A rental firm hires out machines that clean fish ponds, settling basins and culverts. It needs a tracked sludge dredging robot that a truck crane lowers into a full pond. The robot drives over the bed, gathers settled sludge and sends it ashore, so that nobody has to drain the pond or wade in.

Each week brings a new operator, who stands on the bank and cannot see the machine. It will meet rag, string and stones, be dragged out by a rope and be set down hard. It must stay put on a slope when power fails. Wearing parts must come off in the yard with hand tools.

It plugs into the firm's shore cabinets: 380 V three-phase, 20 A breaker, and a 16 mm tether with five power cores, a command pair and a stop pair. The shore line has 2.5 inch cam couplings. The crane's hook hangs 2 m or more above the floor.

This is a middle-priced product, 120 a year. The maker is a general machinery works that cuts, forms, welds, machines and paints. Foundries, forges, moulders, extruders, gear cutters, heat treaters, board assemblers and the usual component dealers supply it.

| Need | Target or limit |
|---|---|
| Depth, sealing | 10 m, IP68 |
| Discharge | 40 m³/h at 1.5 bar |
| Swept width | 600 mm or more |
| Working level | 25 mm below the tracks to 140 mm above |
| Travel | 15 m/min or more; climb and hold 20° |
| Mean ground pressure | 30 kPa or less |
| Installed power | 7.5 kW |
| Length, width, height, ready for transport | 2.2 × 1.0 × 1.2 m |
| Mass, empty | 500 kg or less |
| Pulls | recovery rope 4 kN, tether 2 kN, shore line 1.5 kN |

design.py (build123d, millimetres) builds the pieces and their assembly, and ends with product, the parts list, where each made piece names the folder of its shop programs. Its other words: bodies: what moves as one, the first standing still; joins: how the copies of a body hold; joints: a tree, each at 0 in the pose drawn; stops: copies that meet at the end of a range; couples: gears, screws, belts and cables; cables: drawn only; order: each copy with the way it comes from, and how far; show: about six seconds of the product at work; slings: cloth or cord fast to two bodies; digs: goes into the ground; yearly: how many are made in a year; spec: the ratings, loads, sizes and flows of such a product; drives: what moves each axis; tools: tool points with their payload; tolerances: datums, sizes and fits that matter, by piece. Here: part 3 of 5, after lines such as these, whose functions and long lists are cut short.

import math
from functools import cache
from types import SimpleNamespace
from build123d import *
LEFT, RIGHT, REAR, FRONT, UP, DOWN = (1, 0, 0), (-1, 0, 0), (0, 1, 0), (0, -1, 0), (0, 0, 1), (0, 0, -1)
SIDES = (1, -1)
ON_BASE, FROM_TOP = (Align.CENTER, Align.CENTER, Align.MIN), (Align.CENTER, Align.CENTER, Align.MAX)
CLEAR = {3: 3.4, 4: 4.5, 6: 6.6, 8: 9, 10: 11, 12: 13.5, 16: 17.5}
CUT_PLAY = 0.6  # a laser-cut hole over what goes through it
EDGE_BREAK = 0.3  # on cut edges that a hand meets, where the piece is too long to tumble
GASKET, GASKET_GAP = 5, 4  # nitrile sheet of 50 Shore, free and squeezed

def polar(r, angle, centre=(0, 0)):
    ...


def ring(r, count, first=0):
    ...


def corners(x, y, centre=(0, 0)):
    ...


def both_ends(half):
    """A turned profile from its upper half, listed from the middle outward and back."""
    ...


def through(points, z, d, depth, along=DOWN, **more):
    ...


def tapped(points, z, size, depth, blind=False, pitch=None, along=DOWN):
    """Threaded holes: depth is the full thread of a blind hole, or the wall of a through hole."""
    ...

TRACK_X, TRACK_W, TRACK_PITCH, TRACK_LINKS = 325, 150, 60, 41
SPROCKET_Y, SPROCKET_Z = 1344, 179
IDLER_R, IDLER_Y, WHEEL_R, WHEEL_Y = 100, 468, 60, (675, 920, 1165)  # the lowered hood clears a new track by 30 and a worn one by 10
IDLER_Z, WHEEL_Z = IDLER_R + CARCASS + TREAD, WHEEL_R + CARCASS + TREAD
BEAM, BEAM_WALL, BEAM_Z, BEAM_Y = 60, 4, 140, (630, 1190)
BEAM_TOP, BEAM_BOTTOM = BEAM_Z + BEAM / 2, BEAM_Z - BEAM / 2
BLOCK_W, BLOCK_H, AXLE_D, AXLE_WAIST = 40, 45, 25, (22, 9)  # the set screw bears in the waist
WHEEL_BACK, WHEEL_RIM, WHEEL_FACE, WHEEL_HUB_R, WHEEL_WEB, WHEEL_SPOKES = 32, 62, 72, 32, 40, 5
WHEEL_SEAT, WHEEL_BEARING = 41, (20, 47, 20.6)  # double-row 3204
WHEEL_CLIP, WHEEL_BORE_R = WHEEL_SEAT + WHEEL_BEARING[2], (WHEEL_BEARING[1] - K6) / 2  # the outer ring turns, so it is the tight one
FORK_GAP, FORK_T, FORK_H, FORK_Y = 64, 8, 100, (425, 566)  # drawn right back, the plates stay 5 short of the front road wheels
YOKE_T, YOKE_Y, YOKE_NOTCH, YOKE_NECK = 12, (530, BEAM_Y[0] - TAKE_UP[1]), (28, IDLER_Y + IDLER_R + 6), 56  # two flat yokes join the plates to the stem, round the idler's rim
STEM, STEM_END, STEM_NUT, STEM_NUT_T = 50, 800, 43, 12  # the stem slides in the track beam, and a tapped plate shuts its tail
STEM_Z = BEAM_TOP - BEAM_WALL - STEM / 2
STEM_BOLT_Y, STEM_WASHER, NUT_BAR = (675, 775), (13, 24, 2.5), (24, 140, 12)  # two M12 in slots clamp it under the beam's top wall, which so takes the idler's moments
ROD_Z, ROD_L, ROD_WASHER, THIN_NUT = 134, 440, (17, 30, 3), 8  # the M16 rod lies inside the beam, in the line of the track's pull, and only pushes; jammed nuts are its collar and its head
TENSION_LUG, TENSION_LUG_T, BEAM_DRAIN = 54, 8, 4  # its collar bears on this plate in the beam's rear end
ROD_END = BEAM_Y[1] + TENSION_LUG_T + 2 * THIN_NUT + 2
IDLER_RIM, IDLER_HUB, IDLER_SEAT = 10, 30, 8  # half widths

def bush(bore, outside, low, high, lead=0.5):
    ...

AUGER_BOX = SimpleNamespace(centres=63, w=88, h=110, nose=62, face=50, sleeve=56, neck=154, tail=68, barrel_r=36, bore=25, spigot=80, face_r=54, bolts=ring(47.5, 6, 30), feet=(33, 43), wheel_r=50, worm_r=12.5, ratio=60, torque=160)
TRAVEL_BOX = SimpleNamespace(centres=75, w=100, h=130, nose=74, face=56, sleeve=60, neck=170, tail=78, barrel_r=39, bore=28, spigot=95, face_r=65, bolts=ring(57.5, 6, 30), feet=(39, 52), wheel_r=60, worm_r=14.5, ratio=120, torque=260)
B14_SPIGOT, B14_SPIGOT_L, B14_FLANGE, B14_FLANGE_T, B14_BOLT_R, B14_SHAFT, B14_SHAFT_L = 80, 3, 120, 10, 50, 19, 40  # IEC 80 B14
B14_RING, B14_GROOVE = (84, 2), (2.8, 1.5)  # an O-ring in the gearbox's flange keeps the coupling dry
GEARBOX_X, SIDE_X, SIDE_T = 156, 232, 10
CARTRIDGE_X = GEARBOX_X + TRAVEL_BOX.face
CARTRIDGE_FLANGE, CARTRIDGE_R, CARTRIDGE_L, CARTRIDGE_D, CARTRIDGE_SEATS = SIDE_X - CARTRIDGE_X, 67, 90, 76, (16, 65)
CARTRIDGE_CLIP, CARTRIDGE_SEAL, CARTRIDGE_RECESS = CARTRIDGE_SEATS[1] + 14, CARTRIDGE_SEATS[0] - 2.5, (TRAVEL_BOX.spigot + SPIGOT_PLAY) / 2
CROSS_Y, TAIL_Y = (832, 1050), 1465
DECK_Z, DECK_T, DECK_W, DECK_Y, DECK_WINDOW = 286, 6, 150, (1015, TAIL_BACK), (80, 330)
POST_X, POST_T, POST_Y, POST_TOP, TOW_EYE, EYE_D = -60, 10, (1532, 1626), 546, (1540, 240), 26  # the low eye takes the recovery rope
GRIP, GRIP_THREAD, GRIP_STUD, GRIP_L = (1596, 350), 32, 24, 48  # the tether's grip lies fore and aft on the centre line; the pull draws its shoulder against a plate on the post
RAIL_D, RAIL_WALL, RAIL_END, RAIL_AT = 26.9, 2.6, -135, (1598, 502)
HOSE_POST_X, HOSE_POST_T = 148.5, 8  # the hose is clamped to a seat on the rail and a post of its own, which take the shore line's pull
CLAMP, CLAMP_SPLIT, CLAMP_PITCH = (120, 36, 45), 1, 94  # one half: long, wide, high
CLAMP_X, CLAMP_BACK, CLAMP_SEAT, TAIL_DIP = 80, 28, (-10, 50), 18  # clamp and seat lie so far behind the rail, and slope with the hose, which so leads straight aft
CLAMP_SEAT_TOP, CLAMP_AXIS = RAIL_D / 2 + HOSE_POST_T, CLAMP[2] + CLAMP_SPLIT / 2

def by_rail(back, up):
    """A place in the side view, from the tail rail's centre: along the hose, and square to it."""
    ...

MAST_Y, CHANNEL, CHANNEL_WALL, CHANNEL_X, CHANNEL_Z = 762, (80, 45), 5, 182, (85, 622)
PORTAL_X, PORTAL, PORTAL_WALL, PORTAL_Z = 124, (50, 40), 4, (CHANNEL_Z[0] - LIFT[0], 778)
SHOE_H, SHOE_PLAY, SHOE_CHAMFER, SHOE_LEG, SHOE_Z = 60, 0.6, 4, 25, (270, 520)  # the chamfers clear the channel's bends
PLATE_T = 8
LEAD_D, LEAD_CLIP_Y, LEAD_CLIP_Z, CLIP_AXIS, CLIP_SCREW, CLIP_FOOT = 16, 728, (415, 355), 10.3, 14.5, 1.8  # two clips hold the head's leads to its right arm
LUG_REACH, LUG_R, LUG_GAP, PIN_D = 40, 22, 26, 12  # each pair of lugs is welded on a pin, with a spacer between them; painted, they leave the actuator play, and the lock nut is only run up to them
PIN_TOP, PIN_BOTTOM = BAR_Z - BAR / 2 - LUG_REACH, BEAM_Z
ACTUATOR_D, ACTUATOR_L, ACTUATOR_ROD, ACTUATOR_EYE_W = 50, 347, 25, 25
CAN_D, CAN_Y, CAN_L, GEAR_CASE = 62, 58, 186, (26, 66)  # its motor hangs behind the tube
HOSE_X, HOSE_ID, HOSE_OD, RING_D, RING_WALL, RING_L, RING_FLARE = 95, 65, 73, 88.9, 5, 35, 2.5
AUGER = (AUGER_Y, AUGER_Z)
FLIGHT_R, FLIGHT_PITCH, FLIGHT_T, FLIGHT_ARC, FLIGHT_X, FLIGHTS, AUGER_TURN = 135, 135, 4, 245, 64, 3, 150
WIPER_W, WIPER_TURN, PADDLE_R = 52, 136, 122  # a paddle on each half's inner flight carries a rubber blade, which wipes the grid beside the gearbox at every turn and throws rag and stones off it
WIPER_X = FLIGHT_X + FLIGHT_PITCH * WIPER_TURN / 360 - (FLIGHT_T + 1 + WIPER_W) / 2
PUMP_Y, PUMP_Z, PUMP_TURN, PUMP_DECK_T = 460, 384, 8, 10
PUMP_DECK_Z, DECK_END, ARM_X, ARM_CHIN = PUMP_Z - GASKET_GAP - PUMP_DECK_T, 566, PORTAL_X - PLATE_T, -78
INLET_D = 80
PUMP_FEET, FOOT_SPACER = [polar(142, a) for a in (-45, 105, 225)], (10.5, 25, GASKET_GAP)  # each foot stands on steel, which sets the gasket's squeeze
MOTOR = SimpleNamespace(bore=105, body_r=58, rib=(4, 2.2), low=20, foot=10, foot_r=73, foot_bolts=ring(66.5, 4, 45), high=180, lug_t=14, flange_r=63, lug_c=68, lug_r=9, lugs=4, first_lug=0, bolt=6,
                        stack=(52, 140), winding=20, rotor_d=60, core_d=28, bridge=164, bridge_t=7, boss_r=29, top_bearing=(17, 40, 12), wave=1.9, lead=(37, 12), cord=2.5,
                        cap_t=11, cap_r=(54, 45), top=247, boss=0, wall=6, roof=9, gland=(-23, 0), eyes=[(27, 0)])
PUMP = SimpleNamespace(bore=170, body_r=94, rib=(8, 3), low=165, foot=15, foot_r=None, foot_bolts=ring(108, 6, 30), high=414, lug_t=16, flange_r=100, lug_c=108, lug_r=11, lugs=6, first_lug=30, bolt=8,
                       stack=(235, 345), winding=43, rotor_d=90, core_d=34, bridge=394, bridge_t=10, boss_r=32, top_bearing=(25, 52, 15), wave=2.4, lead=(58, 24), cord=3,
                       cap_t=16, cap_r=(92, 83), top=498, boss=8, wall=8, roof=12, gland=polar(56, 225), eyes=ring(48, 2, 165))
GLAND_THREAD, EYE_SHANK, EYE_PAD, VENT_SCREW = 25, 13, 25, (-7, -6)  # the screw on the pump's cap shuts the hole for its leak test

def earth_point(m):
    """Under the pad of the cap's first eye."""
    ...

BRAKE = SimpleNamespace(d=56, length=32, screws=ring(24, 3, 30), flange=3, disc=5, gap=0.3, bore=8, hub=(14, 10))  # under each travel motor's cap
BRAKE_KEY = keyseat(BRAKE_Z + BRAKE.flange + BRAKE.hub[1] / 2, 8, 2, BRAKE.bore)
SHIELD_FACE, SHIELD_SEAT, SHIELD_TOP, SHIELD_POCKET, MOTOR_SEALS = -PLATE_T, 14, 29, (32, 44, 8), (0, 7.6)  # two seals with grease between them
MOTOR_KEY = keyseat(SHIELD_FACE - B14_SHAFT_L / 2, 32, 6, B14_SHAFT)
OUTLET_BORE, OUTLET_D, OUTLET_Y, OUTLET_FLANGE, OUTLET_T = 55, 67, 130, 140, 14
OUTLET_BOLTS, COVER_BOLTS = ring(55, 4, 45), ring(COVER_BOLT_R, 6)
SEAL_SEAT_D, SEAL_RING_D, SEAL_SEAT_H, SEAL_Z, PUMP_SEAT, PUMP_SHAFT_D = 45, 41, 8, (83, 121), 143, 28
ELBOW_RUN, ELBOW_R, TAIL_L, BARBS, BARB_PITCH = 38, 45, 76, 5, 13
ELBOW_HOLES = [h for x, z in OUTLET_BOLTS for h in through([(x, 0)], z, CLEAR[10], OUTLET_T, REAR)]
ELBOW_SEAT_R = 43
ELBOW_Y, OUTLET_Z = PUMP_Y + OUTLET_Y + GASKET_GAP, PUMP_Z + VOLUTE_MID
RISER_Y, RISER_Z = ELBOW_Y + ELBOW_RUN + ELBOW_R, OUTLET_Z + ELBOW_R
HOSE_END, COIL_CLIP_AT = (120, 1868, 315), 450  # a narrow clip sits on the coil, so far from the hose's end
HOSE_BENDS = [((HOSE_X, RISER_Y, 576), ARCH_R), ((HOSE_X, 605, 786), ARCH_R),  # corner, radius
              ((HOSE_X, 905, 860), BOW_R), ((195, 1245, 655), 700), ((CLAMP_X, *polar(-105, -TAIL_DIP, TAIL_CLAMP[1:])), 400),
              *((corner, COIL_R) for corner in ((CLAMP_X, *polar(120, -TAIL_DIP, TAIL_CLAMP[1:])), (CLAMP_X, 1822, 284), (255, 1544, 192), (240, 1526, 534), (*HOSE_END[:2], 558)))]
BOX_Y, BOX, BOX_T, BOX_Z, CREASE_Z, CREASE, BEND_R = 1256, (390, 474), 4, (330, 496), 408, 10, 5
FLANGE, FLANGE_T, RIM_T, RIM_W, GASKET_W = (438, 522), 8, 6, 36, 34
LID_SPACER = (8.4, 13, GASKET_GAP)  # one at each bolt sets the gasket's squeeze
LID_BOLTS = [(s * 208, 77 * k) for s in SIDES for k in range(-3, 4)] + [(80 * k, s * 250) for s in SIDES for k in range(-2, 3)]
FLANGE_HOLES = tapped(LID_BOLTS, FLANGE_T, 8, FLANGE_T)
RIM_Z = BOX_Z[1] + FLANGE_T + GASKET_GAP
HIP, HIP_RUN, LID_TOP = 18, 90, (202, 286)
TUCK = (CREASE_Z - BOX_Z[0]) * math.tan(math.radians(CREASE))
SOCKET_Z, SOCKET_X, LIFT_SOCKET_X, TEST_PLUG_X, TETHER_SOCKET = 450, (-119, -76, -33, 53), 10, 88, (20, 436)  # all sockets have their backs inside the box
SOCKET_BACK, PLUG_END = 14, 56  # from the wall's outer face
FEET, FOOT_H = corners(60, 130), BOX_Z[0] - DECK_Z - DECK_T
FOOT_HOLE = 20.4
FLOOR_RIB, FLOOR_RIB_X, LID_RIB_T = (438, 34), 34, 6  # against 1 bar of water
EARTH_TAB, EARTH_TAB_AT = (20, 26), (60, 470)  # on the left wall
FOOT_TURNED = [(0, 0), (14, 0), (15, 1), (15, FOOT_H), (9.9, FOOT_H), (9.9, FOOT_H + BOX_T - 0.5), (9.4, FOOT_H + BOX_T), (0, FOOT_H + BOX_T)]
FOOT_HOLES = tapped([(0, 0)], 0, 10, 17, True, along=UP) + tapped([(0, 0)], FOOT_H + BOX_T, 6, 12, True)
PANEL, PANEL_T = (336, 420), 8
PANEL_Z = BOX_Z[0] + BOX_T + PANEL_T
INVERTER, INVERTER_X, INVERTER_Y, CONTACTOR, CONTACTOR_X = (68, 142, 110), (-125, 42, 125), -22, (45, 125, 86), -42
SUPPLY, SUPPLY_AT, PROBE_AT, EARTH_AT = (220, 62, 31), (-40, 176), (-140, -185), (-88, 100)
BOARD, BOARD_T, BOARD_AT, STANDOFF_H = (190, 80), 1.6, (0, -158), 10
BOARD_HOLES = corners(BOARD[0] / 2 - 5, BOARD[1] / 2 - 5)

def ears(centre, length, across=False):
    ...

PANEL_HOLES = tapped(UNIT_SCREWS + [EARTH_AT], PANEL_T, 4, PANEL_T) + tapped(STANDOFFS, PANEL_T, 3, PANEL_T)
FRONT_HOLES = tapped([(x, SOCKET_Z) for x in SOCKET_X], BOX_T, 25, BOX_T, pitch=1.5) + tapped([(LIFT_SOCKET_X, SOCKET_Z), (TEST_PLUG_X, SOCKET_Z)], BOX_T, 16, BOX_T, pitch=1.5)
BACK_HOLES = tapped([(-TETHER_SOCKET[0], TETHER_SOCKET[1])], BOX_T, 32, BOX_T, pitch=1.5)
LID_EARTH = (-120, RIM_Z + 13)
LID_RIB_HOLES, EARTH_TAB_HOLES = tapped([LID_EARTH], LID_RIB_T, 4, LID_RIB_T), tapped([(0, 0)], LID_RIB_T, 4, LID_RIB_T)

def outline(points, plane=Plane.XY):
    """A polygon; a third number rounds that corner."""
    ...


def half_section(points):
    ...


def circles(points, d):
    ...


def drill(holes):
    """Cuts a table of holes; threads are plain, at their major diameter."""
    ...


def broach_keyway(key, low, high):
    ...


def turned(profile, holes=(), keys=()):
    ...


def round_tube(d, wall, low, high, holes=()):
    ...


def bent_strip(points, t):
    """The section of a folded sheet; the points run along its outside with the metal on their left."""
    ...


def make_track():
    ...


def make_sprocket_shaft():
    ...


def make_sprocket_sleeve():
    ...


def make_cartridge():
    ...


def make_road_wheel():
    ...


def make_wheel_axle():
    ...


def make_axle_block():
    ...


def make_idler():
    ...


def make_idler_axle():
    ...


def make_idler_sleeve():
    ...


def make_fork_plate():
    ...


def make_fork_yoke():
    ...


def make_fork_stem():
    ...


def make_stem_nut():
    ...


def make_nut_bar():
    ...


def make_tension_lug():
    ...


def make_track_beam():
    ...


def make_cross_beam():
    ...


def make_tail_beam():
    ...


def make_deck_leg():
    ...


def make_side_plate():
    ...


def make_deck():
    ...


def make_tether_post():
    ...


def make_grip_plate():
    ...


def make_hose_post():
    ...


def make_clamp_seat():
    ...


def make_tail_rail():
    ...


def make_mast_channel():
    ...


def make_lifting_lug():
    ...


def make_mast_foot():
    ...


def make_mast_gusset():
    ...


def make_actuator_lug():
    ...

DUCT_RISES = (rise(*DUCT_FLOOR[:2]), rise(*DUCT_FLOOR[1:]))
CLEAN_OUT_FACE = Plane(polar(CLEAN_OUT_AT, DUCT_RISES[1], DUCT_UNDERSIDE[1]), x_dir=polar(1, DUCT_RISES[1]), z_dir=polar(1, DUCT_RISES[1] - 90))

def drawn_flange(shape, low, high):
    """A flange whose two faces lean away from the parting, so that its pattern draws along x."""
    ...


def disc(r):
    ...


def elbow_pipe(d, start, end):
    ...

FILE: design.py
def elbow_outside():
    crest, root = HOSE_ID / 2 + 0.5, HOSE_ID / 2 - 1.5
    barbs = [p for k in range(BARBS) for p in ((root, TAIL_L - (BARBS - k) * BARB_PITCH), (crest, TAIL_L - (BARBS - k) * BARB_PITCH + 1), (crest, TAIL_L - (BARBS - k) * BARB_PITCH + 4))]
    with BuildPart() as elbow:
        add(elbow_pipe(OUTLET_D, 4, 2))
        add(Plane((0, 0, 0), x_dir=LEFT, z_dir=REAR) * drawn_flange(disc(OUTLET_FLANGE / 2), 0, OUTLET_T))
        revolve(outline([(0, OUTLET_T), (OUTLET_D / 2 + 6, OUTLET_T), (OUTLET_D / 2 - 1, OUTLET_T + 8), (0, OUTLET_T + 8)]), Axis.Y)
        revolve(Pos(0, ELBOW_RUN + ELBOW_R, ELBOW_R) * half_section([(0, 1), (OUTLET_D / 2 - 0.3, 1), (OUTLET_D / 2 - 0.3, 2), (root, 4), *barbs, (root, TAIL_L), (0, TAIL_L + 0.8)]), Axis((0, ELBOW_RUN + ELBOW_R, 0), UP))
    return elbow.part


def make_elbow():
    with BuildPart() as elbow:
        add(elbow_outside())
        add(elbow_pipe(OUTLET_BORE - 1, -10, TAIL_L + 10), mode=Mode.SUBTRACT)
        with Locations(Plane.XZ):
            Cylinder(OUTLET_FLANGE, 10, align=ON_BASE, mode=Mode.SUBTRACT)
        revolve(outline([(ELBOW_SEAT_R, OUTLET_T), (OUTLET_FLANGE, OUTLET_T), (OUTLET_FLANGE, OUTLET_T + 5), (ELBOW_SEAT_R, OUTLET_T + 5)]), Axis.Y, mode=Mode.SUBTRACT)  # the bolts' seat
        drill(ELBOW_HOLES)
    return elbow.part


def make_outlet_gasket():
    with BuildPart() as gasket:
        with BuildSketch():
            Circle(math.hypot(*OUTLET_BOLTS[0]) - CLEAR[10] / 2)  # the bolts centre it
            circles([(0, 0)], OUTLET_BORE + 2)
        extrude(amount=GASKET / 2, both=True)
    return gasket.part


def make_inlet_gasket():
    with BuildPart() as gasket:
        with BuildSketch():
            Circle(62)
            for x, y in PUMP_FEET:
                SlotCenterPoint((0.6 * x, 0.6 * y), (x, y), 16)  # three arms centre it between the feet's spacers
            circles([(0, 0)], INLET_D + 2)
            circles(PUMP_FEET, FOOT_SPACER[1] + CUT_PLAY)
        extrude(amount=GASKET / 2, both=True)
    return gasket.part


# ---- Control box
def tub_section():
    half = [(BOX[0] / 2 - TUCK, BOX_Z[0]), (BOX[0] / 2, CREASE_Z), (BOX[0] / 2, BOX_Z[1])]
    return [(-x, z) for x, z in reversed(half)] + half


TUB_END = BOX[1] / 2 - BOX_T
TUB_SQUARE, TUB_KNEE = 8, 12  # the tub's ends are cut square round its lower bends, and meet the end walls from this height
TUB_FLOOR_END = TUB_END - TUCK - 0.08
TUB_KNEE_END = TUB_FLOOR_END + TUB_KNEE * math.tan(math.radians(CREASE))


def make_box_tub():
    with BuildPart() as tub:
        extrude(bent_strip(tub_section(), BOX_T), amount=TUB_END, both=True)
        end = [(TUB_FLOOR_END, BOX_Z[0] - 1), (TUB_FLOOR_END, BOX_Z[0] + TUB_SQUARE), (TUB_KNEE_END, BOX_Z[0] + TUB_KNEE), (TUB_END, CREASE_Z + 1), (TUB_END + 1, CREASE_Z + 1), (TUB_END + 1, BOX_Z[0] - 1)]
        for side in SIDES:
            extrude(outline([(z, side * y) for y, z in end], Plane.YZ), amount=BOX[0], both=True, mode=Mode.SUBTRACT)
        drill([h for x, y in FEET for h in through([(x, BOX_Z[0])], -y, FOOT_HOLE, BOX_T, REAR)])
    return tub.part


def end_section():
    """Side view of an end wall, as (outward, height), along its outside."""
    return [(BOX_T - TUCK, BOX_Z[0]), (BOX_T, CREASE_Z), (BOX_T, BOX_Z[1])]


def box_end(holes):
    with BuildPart() as wall:
        extrude(Plane((0, 0, 0), x_dir=UP, z_dir=RIGHT) * bent_strip(end_section(), BOX_T), amount=BOX[0] / 2, both=True)
        extrude(outline(tub_section()[:2] + [(TUCK - BOX[0] / 2, BOX_Z[0]), (TUCK - BOX[0] / 2, BOX_Z[0] - 2), (BOX[0] / 2 - TUCK, BOX_Z[0] - 2)] + tub_section()[3:]), amount=2 * TUCK, both=True, mode=Mode.INTERSECT)
        drill(holes)
    return wall.part


def make_box_front():
    return box_end(FRONT_HOLES)


def make_box_back():
    return box_end(BACK_HOLES)


def box_frame(hole=None, width=RIM_W):
    with BuildSketch() as frame:
        RectangleRounded(*FLANGE, 8)
        RectangleRounded(FLANGE[0] - 2 * width, FLANGE[1] - 2 * width, 8, mode=Mode.SUBTRACT)
        if hole:
            circles(LID_BOLTS, hole)
    return frame.sketch


def make_box_flange():
    with BuildPart() as flange:
        extrude(box_frame(), amount=FLANGE_T)
        drill(FLANGE_HOLES)
    return flange.part


def make_lid_rim():
    with BuildPart() as rim:
        extrude(box_frame(CLEAR[8]), amount=RIM_T)
    return rim.part


def make_lid_gasket():
    with BuildPart() as gasket:
        extrude(box_frame(LID_SPACER[1] + 0.2, GASKET_W), amount=GASKET / 2, both=True)
    return gasket.part


HIP_KNUCKLE = (BEND_R * math.sin(math.radians(HIP)), BEND_R * (1 - math.cos(math.radians(HIP))))
HIP_SPREAD = (HIP_KNUCKLE[0] - 0.15, HIP_KNUCKLE[0] - 0.15 + HIP_RUN * math.cos(math.radians(HIP)))  # the hips close to 0.2 and are welded
LID_Z = RIM_Z + RIM_T + HIP_KNUCKLE[1] + HIP_RUN * math.sin(math.radians(HIP))


def make_lid():
    with BuildPart() as lid:
        Box(*LID_TOP, BOX_T, align=ON_BASE)
        for k in range(4):
            turn, out, half = Rot(0, 0, 90 * k), LID_TOP[k % 2] / 2, LID_TOP[1 - k % 2] / 2
            edge = outline([(-half, 0), (half, 0), (half, BOX_T), (-half, BOX_T)], Plane.YZ.offset(out))
            revolve(turn * edge, Axis((*polar(out, 90 * k), -BEND_R), (*polar(1, 90 * k + 90), 0)), HIP)
            slope = Plane((out + HIP_KNUCKLE[0], 0, -HIP_KNUCKLE[1]), x_dir=(math.cos(math.radians(HIP)), 0, -math.sin(math.radians(HIP))), z_dir=(math.sin(math.radians(HIP)), 0, math.cos(math.radians(HIP))))
            extrude(turn * outline([(0, -half - HIP_SPREAD[0]), (HIP_RUN, -half - HIP_SPREAD[1]), (HIP_RUN, half + HIP_SPREAD[1]), (0, half + HIP_SPREAD[0])], slope), amount=BOX_T)
            chamfer(lid.edges().sort_by(Axis((0, 0, 0), (*polar(1, 90 * k), 0)))[-1], EDGE_BREAK)  # the eave stands above its weld
    return lid.part


def make_lid_rib():
    end, knuckle = FLANGE[0] / 2 - RIM_W, LID_TOP[0] / 2 + BEND_R * math.tan(math.radians(HIP / 2))
    eave = LID_Z - (end - knuckle) * math.tan(math.radians(HIP))
    with BuildPart() as rib:
        extrude(outline([(end, RIM_Z), (end, eave), (knuckle, LID_Z, BEND_R), (-knuckle, LID_Z, BEND_R), (-end, eave), (-end, RIM_Z)]), amount=LID_RIB_T)
        drill(LID_RIB_HOLES)
    return rib.part


def make_floor_rib():
    end, high = FLOOR_RIB[0] / 2, FLOOR_RIB[1]
    with BuildPart() as rib:
        extrude(outline([(end, 0), (end, -12), (end - 40, -high, 20), (40 - end, -high, 20), (-end, -12), (-end, 0)]), amount=PLATE_T)
    return rib.part


def make_earth_tab():
    with BuildPart() as tab:
        w, h = EARTH_TAB[0] / 2, EARTH_TAB[1] / 2
        extrude(outline([(w, h), (-w, h, 5), (-w, -h, 5), (w, -h)]), amount=LID_RIB_T)
        drill(EARTH_TAB_HOLES)
    return tab.part


def make_box_foot():
    return turned(FOOT_TURNED, FOOT_HOLES)


def make_panel():
    with BuildPart() as panel:
        with BuildSketch():
            RectangleRounded(*PANEL, 8)
            circles(FEET, CLEAR[6])
        extrude(amount=PANEL_T)
        drill(PANEL_HOLES)
    return panel.part


def make_control_board():
    with BuildPart() as board:
        with BuildSketch():
            Rectangle(*BOARD)
            circles(BOARD_HOLES, 3.2)
        extrude(amount=BOARD_T)
    return board.part


# ---- Bought parts
HEXAGON = {6: (10, 4, 5.2), 8: (13, 5.3, 6.8), 10: (16, 6.4, 8.4), 12: (18, 7.5, 10.8), 16: (24, 10, 14.8)}  # across flats, bolt's head, nut
SOCKET_HEAD = {3: 5.5, 4: 7, 5: 8.5, 6: 10, 8: 13, 10: 16}
PANEL_NUT = {16: (19, 2.8), 25: (30, 3.5), 32: (36, 4)}  # across flats, height
LUG_PALM, LUG_BARREL = 1.6, (14, 0, 2.1)


def hexagon(flats, z):
    with BuildSketch(Plane.XY.offset(z)) as sketch:
        RegularPolygon(flats / 2, 6, major_radius=False)
    return sketch.sketch


def shank(d, length):
    return [(0, -length), (d / 2 - 0.1 * d, -length), (d / 2, 0.1 * d - length), (d / 2, 0)]


@cache
def hex_bolt(d, length):
    flats, head, _ = HEXAGON[d]
    with BuildPart() as bolt:
        extrude(hexagon(flats, 0), amount=head)
        revolve(half_section([(0, 0), (0.6 * flats, 0), (0.6 * flats, head - 0.08 * flats), (flats / 2, head), (0, head)]), Axis.Z, mode=Mode.INTERSECT)
        revolve(half_section([*shank(d, length), (0, 0)]), Axis.Z)
    return bolt.part


@cache
def socket_screw(d, length, head):
    """head: its profile above the face that bears, from the shank outward and up to the axis."""
    top = head[-1][1]
    with BuildPart() as screw:
        revolve(half_section([*shank(d, length)[:3], *head]), Axis.Z)
        extrude(hexagon(0.62 * d, top), amount=-0.4 * d, mode=Mode.SUBTRACT)
    return screw.part


def cap_screw(d, length):
    r = SOCKET_HEAD[d] / 2
    return socket_screw(d, length, ((d / 2, 0), (r, 0), (r, 0.9 * d), (r - 0.1 * d, d), (0, d)))


def button_screw(d, length):
    r, high = {3: (2.8, 2.4), 8: (7, 4.4)}[d]
    return socket_screw(d, length, ((d / 2, 0), (r, 0), (r, 0.25 * high), (0.8 * r, 0.7 * high), (0.45 * r, high), (0, high)))


def countersunk_screw(d, length):
    return socket_screw(d, length, ((d / 2, -0.62 * d), (1.12 * d, 0), (0, 0)))


def set_screw(d, length):
    return socket_screw(d, length, ((d / 2, 0), (0, 0)))


@cache
def nut(d, high=None):
    flats, high = HEXAGON[d][0], high or HEXAGON[d][2]
    with BuildPart() as piece:
        extrude(hexagon(flats, 0), amount=high)
        Cylinder(d / 2, high, align=ON_BASE, mode=Mode.SUBTRACT)
    return piece.part


@cache
def lock_nut(d):
    """With a nylon insert."""
    flats, _, high = HEXAGON[d]
    with BuildPart() as piece:
        add(nut(d))
        revolve(half_section([(d / 2, high), (0.47 * flats, high), (0.4 * flats, high + 0.3 * d), (d / 2, high + 0.3 * d)]), Axis.Z)
    return piece.part


@cache
def panel_nut(d):
    flats, high = PANEL_NUT[d]
    with BuildPart() as piece:
        extrude(hexagon(flats, 0), amount=high)
        Cylinder(d / 2, high, align=ON_BASE, mode=Mode.SUBTRACT)
    return piece.part


@cache
def washer(bore, outside, t):
    return round_tube(outside, (outside - bore) / 2, 0, t)


def ring_split(d, outside):
    return d / 2 + 0.16 * (outside - d)


def race(r, w):
    return [(r, 0.3 * w), (r - 0.8, 0.4 * w), (r - 0.8, 0.6 * w), (r, 0.7 * w)]


@cache
def inner_ring(d, outside, w):
    plain = bush(d, 2 * ring_split(d, outside), 0, w, 0.6)
    return turned(plain[:3] + race(ring_split(d, outside), w) + plain[3:])


@cache
def outer_ring(d, outside, w):
    """With the balls and both seals."""
    r, split, lip = outside / 2, ring_split(d, outside) + 0.03, outside / 2 - 0.16 * (outside - d)
    return turned([(split, 0.3), (lip, 0.3), (lip, 0), (r - 0.6, 0), (r, 0.6), (r, w - 0.6), (r - 0.6, w), (lip, w), (lip, w - 0.3), (split, w - 0.3), *reversed(race(split, w))])


@cache
def shaft_seal(d, outside, w):
    """As sold, a little over its bore and under its shaft. The open side, with the spring, is up, and is fitted toward the water."""
    r, room = d / 2, (outside - d) / 2 + 0.1
    case = [(0.93, 0), (1, 0.1), (1, 0.9), (0.93, 1), (0.76, 1), (0.72, 0.95), (0.72, 0.28)]
    lip = [(0.3, 0.28), (0.25, 0.42), (0.4, 0.6), (0.36, 0.88), (0.23, 0.95), (-0.035, 0.72), (0.205, 0.28), (0, 0.1), (0, 0.04), (0.22, 0)]
    return turned([(r + a * room, b * w) for a, b in case] + [(r + a * w, b * w) for a, b in lip])


@cache
def o_ring(bore, cord):
    with BuildPart() as piece:
        Torus((bore + cord) / 2, cord / 2)
    return piece.part


def shaft_circlip(groove=19, t=1.2, lug=4, width=2.6, hole=2, wide=4, gap=3.6):
    inner, aside = groove / 2, gap / 2 + wide / 2
    with BuildPart() as clip:
        with BuildSketch() as flat:
            with Locations((0, 0.2 * width)):
                Circle(inner + 0.8 * width)
            with Locations((-aside, -0.6 * inner), (aside, -0.6 * inner)):
                Rectangle(wide, inner + lug, align=(Align.CENTER, Align.MAX))
            Circle(inner + lug, mode=Mode.INTERSECT)
            Circle(inner, mode=Mode.SUBTRACT)
            Rectangle(gap, inner + 2 * lug, align=(Align.CENTER, Align.MAX), mode=Mode.SUBTRACT)
            fillet(flat.vertices(), 0.15 * width)
            circles([(s * aside, -math.sqrt((inner + lug - hole) ** 2 - aside**2)) for s in SIDES], hole)
        extrude(amount=t)
    return clip.part


@cache
def bore_circlip(bore):
    groove, t, lug, width, hole, gap = {47: (49.5, 1.75, 6.4, 4.4, 2.5, 7.3), 62: (65, 2, 7.3, 5.5, 2.5, 8.1)}[bore]
    outer, reach, aside = groove / 2, groove / 2 - lug + hole, gap / 2 + hole
    turn = math.asin(aside / reach)
    with BuildPart() as clip:
        with BuildSketch() as flat:
            Circle(outer + width)
            circles([(0, -0.2 * width)], groove - 1.6 * width)
            with Locations(Rot(0, 0, math.degrees(turn)) * Pos(-gap / 4, -outer)):
                Rectangle(2 * hole + gap / 2, 2 * lug)
            mirror(about=Plane.YZ)
            Circle(outer, mode=Mode.INTERSECT)
            Rectangle(gap, groove, align=(Align.CENTER, Align.MAX), mode=Mode.SUBTRACT)
            fillet(flat.vertices(), 0.2 * width)
            circles([(s * aside, -reach * math.cos(turn)) for s in SIDES], hole)
        extrude(amount=t)
    return clip.part


def parallel_key(key):
    with BuildPart() as piece:
        with BuildSketch():
            SlotOverall(key.length, key.width)
        extrude(amount=key.high)
    return piece.part


def dowel(d, length):
    return turned([(0, 0), (0.4 * d, 0), (d / 2, 0.1 * d), (d / 2, length - 0.1 * d), (0.4 * d, length), (0, length)])


def spring_pin(d, length, wall=1.5, slot=1):
    """As driven into its hole."""
    with BuildPart() as pin:
        Cylinder(d / 2, length)
        chamfer(pin.edges().filter_by(GeomType.CIRCLE), 1.8, wall / 2)
        Cylinder(d / 2 - wall, length, mode=Mode.SUBTRACT)
        with Locations((0, -d / 2, 0)):
            Box(slot, d, length, mode=Mode.SUBTRACT)
    return pin.part


def wave_washer(m):
    """Drawn 0.3 into the bridge, which it presses on."""
    outside, bore, t = {40: (39.6, 33.2, 0.5), 52: (51.6, 43.5, 0.6)}[m.top_bearing[1]]
    return turned([(outside / 2, 0), (outside / 2, t), (bore / 2, m.wave + 0.3), (bore / 2, m.wave + 0.3 - t)])


def stator(m):
    """Shrunk into the heated housing."""
    r, bore, (low, high), head = m.bore / 2, m.rotor_d / 2, m.stack, m.winding
    with BuildPart() as piece:
        revolve(half_section([(r - 0.6, low), (r + 0.045, low + 0.6), (r + 0.045, high - 0.6), (r - 0.6, high), (r - 8, high), (r - 8, high + head, 5), (bore + 2, high + head, 4), (bore + 2, high), (bore, high), (bore, low),
                              (bore + 2, low), (bore + 2, low - head, 4), (r - 8, low - head, 5), (r - 8, low)]), Axis.Z)
    return piece.part


def rotor(m):
    r, bore, (low, high) = m.rotor_d / 2 - 0.4, m.core_d / 2, m.stack
    return turned([(bore + 0.6, low), (r - 11, low), (r - 10, low - 8), (r - 1, low - 8), (r, low), (r, high), (r - 1, high + 8), (r - 10, high + 8), (r - 11, high), (bore, high), (bore, low + 0.6)])


def seal_seat():
    return round_tube(SEAL_RING_D, (SEAL_RING_D - PUMP_SHAFT_D - 1) / 2, 0, SEAL_SEAT_H)


def seal_cup():
    """The seat's rubber sleeve, 0.3 a side over its bore."""
    return turned(bush(SEAL_RING_D, SEAL_SEAT_D + 0.6, 0, SEAL_SEAT_H, 0.4))


def seal_head():
    """Two silicon carbide rings on rubber bellows, pressed apart by one spring."""
    low, high, r = *SEAL_Z, PUMP_SHAFT_D / 2 - 0.04
    coils = [p for k in range(4) for p in ((r + 3, low + 10 + 4.5 * k), (r + 6, low + 11 + 4.5 * k), (r + 6, low + 13 + 4.5 * k), (r + 3, low + 14 + 4.5 * k))]
    return turned([(r, low + 4), (r + 1.5, low + 4), (r + 1.5, low), (r + 5, low), (r + 5, low + 3), (r + 8, low + 3), (r + 8, low + 9), (r + 3, low + 9), *coils, (r + 3, high - 9), (r + 8, high - 9), (r + 8, high - 3), (r + 5, high - 3),
                   (r + 5, high), (r + 1.5, high), (r + 1.5, high - 4), (r, high - 4)])


def case_taps(b):
    return [h for s in SIDES for z, y in b.bolts for h in tapped([(s * b.face, y)], z, 8, 18, True, along=(-s, 0, 0))]


def gearbox_case(b):
    worm, pad, under, journal, ring_r = Axis((0, b.centres, 0), UP), b.h / 2 - 25, b.neck - B14_FLANGE_T, b.worm_r + 0.05, sum(B14_RING) / 2
    with BuildPart() as case:
        pads = [(-b.nose, pad), (4 - b.nose, pad - 2), (4 - b.nose, 2 - pad), (-b.nose, -pad)]
        extrude(outline([(b.centres, -b.h / 2), (b.centres, b.h / 2), (-b.nose, b.h / 2, 3), *pads, (-b.nose, -b.h / 2, 3)], Plane.YZ), amount=b.w / 2, both=True)
        barrel = [(0, -b.tail), (b.barrel_r - 6, -b.tail), (b.barrel_r, 8 - b.tail), (b.barrel_r, under - 52), (42, under - 46), (42, under), (B14_FLANGE / 2, under), (B14_FLANGE / 2, b.neck), (0, b.neck)]
        revolve(Pos(0, b.centres, 0) * half_section(barrel), worm)
        revolve(outline([(-b.face - 3, 0), (-b.face - 3, b.spigot / 2), (-b.face, b.spigot / 2), (-b.face, b.face_r), (b.face, b.face_r), (b.face, b.spigot / 2), (b.face + 3, b.spigot / 2), (b.face + 3, 0)]), Axis.X)
        revolve(outline([(-70, 0), (-70, 22.55), (-17, 22.55), (-17, b.wheel_r + 2), (17, b.wheel_r + 2), (17, 22.55), (70, 22.55), (70, 0)]), Axis.X, mode=Mode.SUBTRACT)
        bore = [(0, -55.1), (journal, -55.1), (journal, -42), (20, -42), (20, 60), (journal, 60), (journal, 83.9), (17.05, 83.9), (17.05, b.neck - 4), (B14_SPIGOT / 2, b.neck - 4), (B14_SPIGOT / 2, b.neck), (0, b.neck)]
        groove = corners(B14_GROOVE[0] / 2, B14_GROOVE[1], (ring_r, b.neck))
        for cut in (bore, groove):
            revolve(Pos(0, b.centres, 0) * half_section(cut), worm, mode=Mode.SUBTRACT)
        drill(through([(x, b.centres + y) for x, y in ring(B14_BOLT_R, 4, 45)], b.neck, CLEAR[6], B14_FLANGE_T) + case_taps(b))
        drill([h for x, z in corners(*b.feet) for h in through([(x, -b.nose)], z, 8.5, 8, REAR)])
    return case.part


def gearbox_wheel(b, key):
    with BuildPart() as wheel:
        revolve(half_section(both_ends([(b.wheel_r, 12), (28, 12), (28, 16.9), (22.5, 16.9), (22.5, b.sleeve), (b.bore / 2 + 0.5, b.sleeve), (b.bore / 2, b.sleeve - 0.5)])), Axis.Z)
        broach_keyway(key, -b.sleeve, b.sleeve)
    return wheel.part


def gearbox_worm(b):
    """With the hollow input; the planetary stage between the two is not drawn"""
    top, floor = b.neck - 6, b.neck - B14_SHAFT_L - 4
    with BuildPart() as worm:
        revolve(half_section([(0, -55), (b.worm_r, -55), (b.worm_r, 40), (19.9, 40), (19.9, 59.9), (b.worm_r, 59.9), (b.worm_r, 84), (17, 84), (17, top), (B14_SHAFT / 2, top), (B14_SHAFT / 2, floor), (0, floor)]), Axis.Z)
        broach_keyway(MOTOR_KEY, floor, top)
    return worm.part


def brake_body():
    """Friction flange, three sleeves, armature and coil, drawn released."""
    r, hole, coil = BRAKE.d / 2, BRAKE.hub[0] / 2 + 0.5, BRAKE.flange + BRAKE.disc + BRAKE.gap
    with BuildPart() as body:
        revolve(half_section([(hole, 0), (r, 0), (r, BRAKE.flange), (hole, BRAKE.flange)]), Axis.Z)
        with Locations(*BRAKE.screws):
            Cylinder(2.75, coil + 1, align=ON_BASE)
        revolve(half_section(bush(2 * hole, BRAKE.d, coil, BRAKE.length)), Axis.Z)
        drill(through(BRAKE.screws, BRAKE.length, 3.2, BRAKE.length))
    return body.part


def brake_disc():
    low, (hub, length) = BRAKE.flange + BRAKE.gap / 2, BRAKE.hub
    with BuildPart() as piece:
        revolve(half_section([(BRAKE.bore / 2, low), (20, low), (20, low + BRAKE.disc), (hub / 2, low + BRAKE.disc), (hub / 2, low + length), (BRAKE.bore / 2, low + length)]), Axis.Z)
        broach_keyway(BRAKE_KEY, low, low + length)
    return piece.part


def actuator_eye():
    with BuildSketch(Plane.YZ) as eye:
        Circle(15)
        Rectangle(24, 30, align=(Align.CENTER, Align.MAX))
        circles([(0, 0)], PIN_D + 0.1)
    return eye.sketch


def actuator_case():
    r, bore = ACTUATOR_D / 2, ACTUATOR_ROD / 2 + 0.05
    with BuildPart() as case:
        revolve(half_section([(0, -26), (r - 3, -26), (r, -29), (r, 14 - ACTUATOR_L), (r - 4, 10 - ACTUATOR_L), (r - 4, -ACTUATOR_L), (bore, -ACTUATOR_L), (bore, 262 - ACTUATOR_L), (0, 262 - ACTUATOR_L)]), Axis.Z)
        with BuildSketch(Plane.XY.offset(-GEAR_CASE[0] - 3)):
            SlotCenterPoint((0, CAN_Y / 2), (0, 0), CAN_D + 2)
        extrude(amount=GEAR_CASE[0] + 3 - GEAR_CASE[1])
        revolve(Pos(0, CAN_Y, 0) * half_section([(0, -GEAR_CASE[1]), (CAN_D / 2, -GEAR_CASE[1]), (CAN_D / 2, -CAN_L, 5), (0, -CAN_L)]), Axis((0, CAN_Y, 0), UP))
        extrude(actuator_eye(), amount=ACTUATOR_EYE_W / 2, both=True)
    return case.part


def actuator_rod():
    r = ACTUATOR_ROD / 2
    return turned([(0, 15), (r - 1, 15), (r, 14), (r, -296), (0, -296)], through([(r, 0)], 0, PIN_D + 0.1, 2 * r, RIGHT))


def eye_bolt(d):
    collar, outside, wire = {6: (17, 28, 6), 8: (20, 36, 8)}[d]
    with BuildPart() as bolt:
        revolve(half_section([*shank(d, EYE_SHANK), (collar / 2, 0), (collar / 2, 0.34 * wire), (0.28 * wire, 0.75 * wire), (0, 0.75 * wire)]), Axis.Z)
        with Locations(Location((0, 0, outside / 2 + 0.2), (90, 0, 0))):
            Torus((outside - wire) / 2, wire / 2)
    return bolt.part


def gland():
    d, thread, flats, high, body, cable = GLAND_THREAD, 8, 29, 27, 6.5, 17
    with BuildPart() as piece:
        extrude(hexagon(flats, 0), amount=body)
        extrude(hexagon(flats, body + 1), amount=0.64 * high - body - 1)
        revolve(half_section([(0, -thread), (d / 2 - 0.7, -thread), (d / 2, 0.7 - thread), (d / 2, 0), (0.47 * flats, 0.5), (0.47 * flats, high, 0.15 * flats), (0, high)]), Axis.Z)
        Cylinder(cable / 2, 4 * high, mode=Mode.SUBTRACT)
    return piece.part


def screw_plug():
    return socket_screw(16, 12, ((8, 0), (10.5, 0), (10.5, 3), (0, 3)))

def hose_path():
    points = [Vector(HOSE_X, RISER_Y, RISER_Z + 6), *(Vector(p) for p, _ in HOSE_BENDS), Vector(HOSE_END)]
    with BuildLine() as path:
        start = points[0]
        for before, corner, after, (_, r) in zip(points, points[1:], points[2:], HOSE_BENDS):
            come, go = (corner - before).normalized(), (after - corner).normalized()
            reach = r * math.tan(math.radians(come.get_angle(go)) / 2)
            Line(start, corner - come * reach)
            start = corner + go * reach
            TangentArc(corner - come * reach, start, tangent=come)
        Line(start, points[-1])
    return Wire(path.edges())


def hose():
    with BuildPart() as piece:
        with BuildSketch(Plane((HOSE_X, RISER_Y, RISER_Z + 6))):
            Circle(HOSE_OD / 2)
            Circle(HOSE_ID / 2, mode=Mode.SUBTRACT)
        sweep(path=hose_path())
    return piece.part


def hose_clip(band=20, screw=46):
    with BuildPart() as clip:
        Cylinder(HOSE_OD / 2 + 0.8, band)
        with Locations((HOSE_OD / 2 + 4.5, 0, 0)):
            Cylinder(5.5, screw, rotation=(90, 0, 0))
        Cylinder(HOSE_OD / 2 - 0.1, 2 * band, mode=Mode.SUBTRACT)
    return clip.part


def clamp_half():
    """The two halves stand apart, so that their bolts squeeze the hose."""
    with BuildPart() as half:
        Box(*CLAMP, align=ON_BASE)
        with Locations((0, 0, CLAMP[2] + CLAMP_SPLIT / 2)):
            Cylinder(HOSE_OD / 2 - 0.1, CLAMP[1], rotation=(90, 0, 0), mode=Mode.SUBTRACT)
        drill(through([(s * CLAMP_PITCH / 2, 0) for s in SIDES], CLAMP[2], CLEAR[8], CLAMP[2]))
    return half.part


def coupling():
    """2.5 inch cam coupling, type E: hose tail above, grooved plug below."""
    tail, bore = HOSE_ID / 2 + 0.5, OUTLET_BORE / 2
    return turned([(bore, 38), (tail - 1, 38), (tail, 35), (tail, 0), (40, 0), (40, -8), (38, -9), (38, -18), (34.5, -22), (34.5, -27), (38, -31), (38, -41), (36, -43), (bore, -43)])


def tether_grip():
    """Its cap nut closes a split cone on the tether's sheath."""
    r, stud_r = LEAD_D / 2, GRIP_THREAD / 2
    with BuildPart() as grip:
        revolve(half_section([(0, -GRIP_STUD), (stud_r - 1, -GRIP_STUD), (stud_r, 1 - GRIP_STUD), (stud_r, 0), (19, 0), (19, GRIP_L, 6), (0, GRIP_L)]), Axis.Z)
        extrude(hexagon(41, 0), amount=10)
        extrude(hexagon(41, 20), amount=18)
        Cylinder(r, 2 * GRIP_L, mode=Mode.SUBTRACT)
    return grip.part


def rail_plug():
    """Its three ribs are a little over the bore."""
    r, rib = RAIL_D / 2, RAIL_D / 2 - RAIL_WALL + 0.04
    ribs = [p for z in (-13, -9, -5) for p in ((rib - 2, z), (rib, z + 1), (rib, z + 2), (rib - 2, z + 2))]
    return turned([(0, 0), (rib - 4, 0), (rib - 4, -13), *ribs, (rib - 2, 0), (r, 0), (r, 5, 3), (0, 5)])


def socket(d):
    """Its flange seals on the wall's outer face, z = 0; the terminals are behind."""
    r = d / 2
    return turned([(0, -SOCKET_BACK), (r - 0.7, -SOCKET_BACK), (r, 0.7 - SOCKET_BACK), (r, 0), (r + 4, 0), (r + 4, 4), (r, 4), (r, 18), (r - 3, 18), (r - 3, 6), (0, 6)])


def plug(d):
    """Screwed home on its socket."""
    r = d / 2
    return turned([(0, 7), (r - 3.1, 7), (r - 3.1, 18), (r, 18), (r, 7), (r + 4, 7), (r + 4, 24), (r, 26), (r, 42), (r - 2, PLUG_END), (0, PLUG_END)])


def lead_clip():
    with BuildPart() as clip:
        with BuildSketch(Plane.XZ):
            Rectangle(CLIP_SCREW + 6, CLIP_FOOT, align=(Align.MIN, Align.MIN))
            with Locations((0, CLIP_AXIS)):
                Circle(CLIP_AXIS)
                Circle(LEAD_D / 2, mode=Mode.SUBTRACT)
        extrude(amount=6, both=True)
        drill(through([(CLIP_SCREW, 0)], CLIP_FOOT, 5.3, CLIP_FOOT))
    return clip.part


def cable_tie():
    r = LEAD_D / 2 - 0.5  # pulled into the sheath
    with BuildPart() as tie:
        Cylinder(r + 1.2, 4.8)
        with Locations((r + 2.5, 0, 0)):
            Box(5, 7, 7)
        with Locations((r + 12, 0, 0)):
            Box(16, 1.2, 4.8)
        Cylinder(r, 8, mode=Mode.SUBTRACT)
    return tie.part


def eared_unit(size, across=False):
    with BuildPart() as unit:
        Box(*size, align=ON_BASE)
        with BuildSketch():
            Rectangle(size[0] + 24 * across, size[1] + 24 * (not across))
            circles(ears((0, 0), size[not across], across), CLEAR[4])
        extrude(amount=4)
    return unit.part


def inverter():
    with BuildPart() as unit:
        add(eared_unit(INVERTER))
        with Locations((0, 25, INVERTER[2])):  # keypad
            Box(52, 60, 3, align=ON_BASE)
    return unit.part


def standoff():
    with BuildPart() as piece:
        revolve(half_section([(0, -6), (1.2, -6), (1.5, -5.7), (1.5, -0.75), (1.175, -0.75), (1.175, 0), (2.805, 0), (3.245, 0.44), (3.245, STANDOFF_H - 0.44), (2.805, STANDOFF_H), (1.5, STANDOFF_H), (1.5, STANDOFF_H - 6), (0, STANDOFF_H - 6)]), Axis.Z)
        extrude(Rot(0, 0, 30) * hexagon(5.5, -6), amount=STANDOFF_H + 6, mode=Mode.INTERSECT)
    return piece.part


def leak_probe():
    with BuildPart() as probe:
        with Locations((8, 0, 0)):
            Box(30, 14, 4, align=ON_BASE)
        with Locations((16, 0, 0)):
            Box(14, 14, 10, align=ON_BASE)
        drill(through([(0, 0)], 4, CLEAR[4], 4))
    return probe.part


def earth_lug():
    end, _, r = LUG_BARREL
    with BuildPart() as lug:
        with BuildSketch():
            SlotCenterPoint((1.8, 0), (0, 0), 8)
            circles([(0, 0)], 4.3)
        extrude(amount=LUG_PALM)
        with BuildSketch(Plane.YZ.offset(5.5)):
            with Locations((0, r + 0.02)):
                Circle(r)
        extrude(amount=end - 5.5)
    return lug.part


# ---- Where things stand
def at(x, y, z, up=UP, along=None):
    return Plane((x, y, z), x_dir=along or (REAR if up[0] else LEFT), z_dir=up).location


def side_view(x):
    """For a piece that is drawn in the side view, with its underside at x."""
    return at(x, 0, 0, LEFT)


def pair_of_plates(inner, t, centre=0):
    return [side_view(centre + inner), side_view(centre - inner - t)]


def on(frames, points=((0, 0),), z=0, flip=False):
    return [frame * Location((*p, z), (180 * flip, 0, 0)) for frame in frames for p in points]


def keyed(frames, key):
    return [frame * at(key.floor, 0, key.z, LEFT, UP) for frame in frames]


def put(piece, places):
    return [place * piece for place in places]


def on_hose(from_end):
    path = hose_path()
    share = 1 - from_end / path.length
    return Plane(path @ share, x_dir=Vector(UP).cross(path % share), z_dir=path % share).location


def across(s):
    return (s, 0, 0)


HERE = Location()
WHEELS = [at(s * TRACK_X, y, WHEEL_Z, across(t)) for s in SIDES for y in WHEEL_Y for t in SIDES]
IDLERS = [at(s * TRACK_X, IDLER_Y, IDLER_Z, across(s)) for s in SIDES]
IDLER_ENDS = [at(s * TRACK_X, IDLER_Y, IDLER_Z, across(t)) for s in SIDES for t in SIDES]
CARTRIDGES = [at(s * CARTRIDGE_X, SPROCKET_Y, SPROCKET_Z, across(s)) for s in SIDES]
BOXES = (AUGER_BOX, TRAVEL_BOX, TRAVEL_BOX)
GEARBOXES = [at(0, *AUGER), *[at(s * GEARBOX_X, SPROCKET_Y, SPROCKET_Z, FRONT) for s in SIDES]]  # auger, left track, right track
WORMS = [frame * Location((0, b.centres, 0), (0, 0, turn)) for frame, b, turn in zip(GEARBOXES, BOXES, (45, -45, -135))]
MOTORS = [frame * Pos(0, 0, b.neck - SHIELD_FACE) for frame, b in zip(WORMS, BOXES)]
AUGERS = [at(0, *AUGER, across(s), (0, *polar(s, AUGER_TURN))) for s in SIDES]
CAPS = [at(0, *AUGER, across(s)) for s in SIDES]
PUMP_FOOT = at(0, PUMP_Y, PUMP_Z)
PUMPS = [PUMP_FOOT * Rot(0, 0, PUMP_TURN)]
ELBOW = at(HOSE_X, ELBOW_Y, OUTLET_Z)
OUTLET_FACE = at(HOSE_X, ELBOW_Y, OUTLET_Z, REAR)
PINS = [at(LUG_GAP / 2 + PLATE_T, MAST_Y, z, LEFT) for z in (PIN_TOP, PIN_BOTTOM)]
SHOE_X, POST_MIDDLE = CHANNEL_X - CHANNEL_WALL - SHOE_PLAY, PORTAL_X + PORTAL[1] / 2
BOX_FRAME, ON_PANEL = at(0, BOX_Y, 0), at(0, BOX_Y, PANEL_Z)
FRONT_WALL, BACK_WALL = at(0, BOX_Y - TUB_END, 0, FRONT), at(0, BOX_Y + TUB_END, 0, REAR, RIGHT)
LEAD_SOCKETS, LIFT_SOCKET = on([FRONT_WALL], [(x, SOCKET_Z) for x in SOCKET_X], BOX_T), FRONT_WALL * Pos(LIFT_SOCKET_X, SOCKET_Z, BOX_T)
MAINS_SOCKET, TEST_PLUG = BACK_WALL * Pos(-TETHER_SOCKET[0], TETHER_SOCKET[1], BOX_T), FRONT_WALL * Pos(TEST_PLUG_X, SOCKET_Z, BOX_T)
CLEAN_OUT_FRAME = side_view(0) * CLEAN_OUT_FACE.location
LEAD_CLIPS = [at(-ARM_X, LEAD_CLIP_Y, z, LEFT, UP) for z in LEAD_CLIP_Z]
LEAD_OUT = 31  # a lead runs straight so far above its cap
TIES = [Location((-148, 420, 806), (0, 9, 180)), MOTORS[0] * Location((*MOTOR.gland, MOTOR.top + LEAD_OUT), (0, 0, -45))]
CLAMP_FRAME = at(0, *by_rail(0, CLAMP_SEAT_TOP), (0, *polar(1, 90 - TAIL_DIP)))
CLAMP_HALVES = [CLAMP_FRAME * Pos(CLAMP_X, CLAMP_BACK), CLAMP_FRAME * Location((CLAMP_X, CLAMP_BACK, 2 * CLAMP_AXIS), (180, 0, 0))]
EARTH_TAB_FRAME, LID_RIB_FRAME = at(BOX[0] / 2 - BOX_T - EARTH_TAB[0] / 2, BOX_Y + EARTH_TAB_AT[0], EARTH_TAB_AT[1], REAR), at(0, BOX_Y - LID_RIB_T / 2, 0, REAR, RIGHT)
EARTHS = [*(frame * at(*earth_point(m), DOWN, (-m.eyes[0][0], -m.eyes[0][1], 0)) for frame, m in zip(MOTORS + PUMPS, (MOTOR, MOTOR, MOTOR, PUMP))),  # the four caps, the panel, the tub, the lid
          ON_PANEL * Pos(EARTH_AT), EARTH_TAB_FRAME * Location((0, 0, LID_RIB_T), (0, 0, 180)), LID_RIB_FRAME * Pos(*LID_EARTH, LID_RIB_T)]
SEAL_SEATS = [PUMPS[0] * Pos(0, 0, z) for z in (SEAL_Z[0] - SEAL_SEAT_H, SEAL_Z[1])]
SEAT_6206 = (PUMP_SEAT, PUMP_SEAT + 16)
FLIGHT_TURN = FLIGHT_ARC + 0.1  # leaves a root gap for the weld from one flight to the next
FLIGHT_STEP = FLIGHT_PITCH * FLIGHT_TURN / 360
RODS = [at(s * TRACK_X, 0, ROD_Z, REAR) for s in SIDES]
ROD_COLLAR, ROD_HEAD = BEAM_Y[1] - ROD_WASHER[2], BEAM_Y[1] + TENSION_LUG_T
TENSION_NUT_Y = (ROD_COLLAR - 2 * THIN_NUT, ROD_COLLAR - THIN_NUT, ROD_HEAD, ROD_HEAD + THIN_NUT)
STEM_BOLTS = [at(s * TRACK_X, y, BEAM_TOP) for s in SIDES for y in STEM_BOLT_Y]
WIPERS = [at(s * WIPER_X, *AUGER, (0, *polar(s, AUGER_TURN + WIPER_TURN + 90)), (0, *polar(s, AUGER_TURN + WIPER_TURN))) for s in SIDES]
UP_THE_DUCT = (0, *polar(1, DUCT_RISES[1]))
GRIP_FRAME, BELL_FRAME = at(0, *GRIP, FRONT), at(0, GRIP[0] + POST_T, GRIP[1], REAR)

if __name__ == "__main__":
    assembly = Compound(children=[
        *put(make_cross_beam(), [at(0, y, BEAM_Z, LEFT) for y in CROSS_Y]),  # Cross beam
        *put(make_tail_beam(), [at(0, TAIL_Y, BEAM_Z, LEFT)]),  # Tail beam
        *put(make_side_plate(), pair_of_plates(SIDE_X, SIDE_T)),  # Side plate
        *put(make_track_beam(), [at(s * TRACK_X, 0, BEAM_Z, REAR, UP) for s in SIDES]),  # Track beam
        *put(make_axle_block(), [at(s * TRACK_X, y, BEAM_BOTTOM - BLOCK_H / 2, LEFT) for s in SIDES for y in WHEEL_Y]),  # Axle block
        *put(make_tension_lug(), [at(s * TRACK_X, ROD_HEAD, 0, FRONT) for s in SIDES]),  # Tension lug
        *put(make_deck_leg(), [at(0, y, 0) for y in (CROSS_Y[1], TAIL_Y)]),  # Deck leg
        *put(make_deck(), [at(0, 0, DECK_Z)]),  # Deck
        *put(make_tether_post(), [side_view(POST_X)]),  # Tether post
        *put(make_grip_plate(), on([GRIP_FRAME], z=-POST_T)),  # Grip plate
        *put(make_hose_post(), [side_view(HOSE_POST_X)]),  # Hose post
        *put(make_tail_rail(), [at(0, *RAIL_AT, LEFT)]),  # Tail rail
        *put(make_clamp_seat(), on([CLAMP_FRAME], z=-HOSE_POST_T)),  # Clamp seat
        *put(rail_plug(), [at(RAIL_END, *RAIL_AT, RIGHT)]),  # Rail plug
        *put(make_mast_channel(), [Location((s * CHANNEL_X, MAST_Y, 0), (0, 0, 90 * s)) for s in SIDES]),  # Mast channel
        *put(make_mast_foot(), [at(s * (CHANNEL_X - CHANNEL[1] / 2), MAST_Y, CHANNEL_Z[0] - PLATE_T) for s in SIDES]),  # Mast foot
        *put(make_mast_gusset(), pair_of_plates(CHANNEL_X - PLATE_T - 12, PLATE_T)),  # Mast gusset
        *put(make_lifting_lug(), pair_of_plates(CHANNEL_X, PLATE_T)),  # Lifting lug
        *put(make_actuator_lug(), [at(x, MAST_Y, z, LEFT, way) for z, way in ((PIN_TOP, REAR), (PIN_BOTTOM, DOWN)) for x in (LUG_GAP / 2, -LUG_GAP / 2 - PLATE_T)]),  # Actuator lug
        *put(make_track(), [side_view(s * TRACK_X) for s in SIDES]),  # Rubber track
        *put(make_wheel_axle(), WHEELS[::2]),  # Wheel axle
        *put(set_screw(8, 12), [at(s * TRACK_X, y + AXLE_WAIST[0] / 2 + 11.98, WHEEL_Z, REAR) for s in SIDES for y in WHEEL_Y]),  # Axle set screw
        *put(make_road_wheel(), WHEELS),  # Road wheel
        *put(inner_ring(*WHEEL_BEARING), on(WHEELS, z=WHEEL_SEAT)),  # Wheel bearing inner
        *put(outer_ring(*WHEEL_BEARING), on(WHEELS, z=WHEEL_SEAT)),  # Wheel bearing outer
        *put(bore_circlip(47), on(WHEELS, z=WHEEL_CLIP)),  # Wheel bore circlip
        *put(shaft_circlip(), on(WHEELS, z=WHEEL_CLIP)),  # Axle circlip
        *put(shaft_seal(25, 40, 7), on(WHEELS, z=WHEEL_BACK + 7.4, flip=True)),  # Wheel seal
        *put(turned([(0, 2.5), (21.5, 2.5), (21.5, 0), (WHEEL_BORE_R, 0), (WHEEL_BORE_R, 4), (0, 4)]), on(WHEELS, z=WHEEL_FACE - 5)),  # Wheel end cover
        *put(make_fork_plate(), [p for s in SIDES for p in pair_of_plates(FORK_GAP / 2, FORK_T, s * TRACK_X)]),  # Fork plate
        *put(make_fork_yoke(), [at(s * TRACK_X, 0, STEM_Z + (t * (STEM - BEAM_WALL) - YOKE_T) / 2) for s in SIDES for t in SIDES]),  # Fork yoke
        *put(make_fork_stem(), [at(s * TRACK_X, 0, STEM_Z, REAR, UP) for s in SIDES]),  # Fork stem
        *put(make_stem_nut(), [at(s * TRACK_X, STEM_END + STEM_NUT_T, 0, FRONT) for s in SIDES]),  # Stem nut
        *put(make_nut_bar(), [at(s * TRACK_X, 0, BEAM_TOP - 2 * BEAM_WALL - NUT_BAR[2]) for s in SIDES]),  # Nut bar
        *put(washer(*STEM_WASHER), STEM_BOLTS),  # Stem washer
        *put(hex_bolt(12, 25), on(STEM_BOLTS, z=STEM_WASHER[2])),  # Stem bolt
        *put(turned([*shank(16, ROD_L), (0, 0)]), on(RODS, z=ROD_END)),  # Tension rod
        *put(nut(16, THIN_NUT), [f * Pos(0, 0, y) for f in RODS for y in TENSION_NUT_Y]),  # Tension nut
        *put(washer(*ROD_WASHER), on(RODS, z=ROD_COLLAR)),  # Tension washer
        *put(make_idler(), IDLERS),  # Idler
        *put(make_idler_axle(), IDLERS),  # Idler axle
        *put(inner_ring(20, 47, 14), on(IDLER_ENDS, z=IDLER_SEAT)),  # Idler bearing inner
        *put(outer_ring(20, 47, 14), on(IDLER_ENDS, z=IDLER_SEAT)),  # Idler bearing outer
        *put(make_idler_sleeve(), IDLER_ENDS),  # Idler sleeve
        *put(shaft_seal(25, 47, 7), on(IDLER_ENDS, z=IDLER_HUB - 7.4)),  # Idler seal
        *put(hex_bolt(10, 25), on(IDLER_ENDS, z=FORK_GAP / 2 + FORK_T)),  # Idler bolt
        *put(make_cartridge(), CARTRIDGES),  # Cartridge
        *put(make_sprocket_shaft(), CARTRIDGES),  # Sprocket shaft
        *put(inner_ring(35, 62, 14), [f * Pos(0, 0, z) for f in CARTRIDGES for z in CARTRIDGE_SEATS]),  # Sprocket bearing inner
        *put(outer_ring(35, 62, 14), [f * Pos(0, 0, z) for f in CARTRIDGES for z in CARTRIDGE_SEATS]),  # Sprocket bearing outer
        *put(bore_circlip(62), on(CARTRIDGES, z=CARTRIDGE_CLIP)),  # Cartridge circlip
        *put(make_sprocket_sleeve(), CARTRIDGES),  # Sprocket sleeve
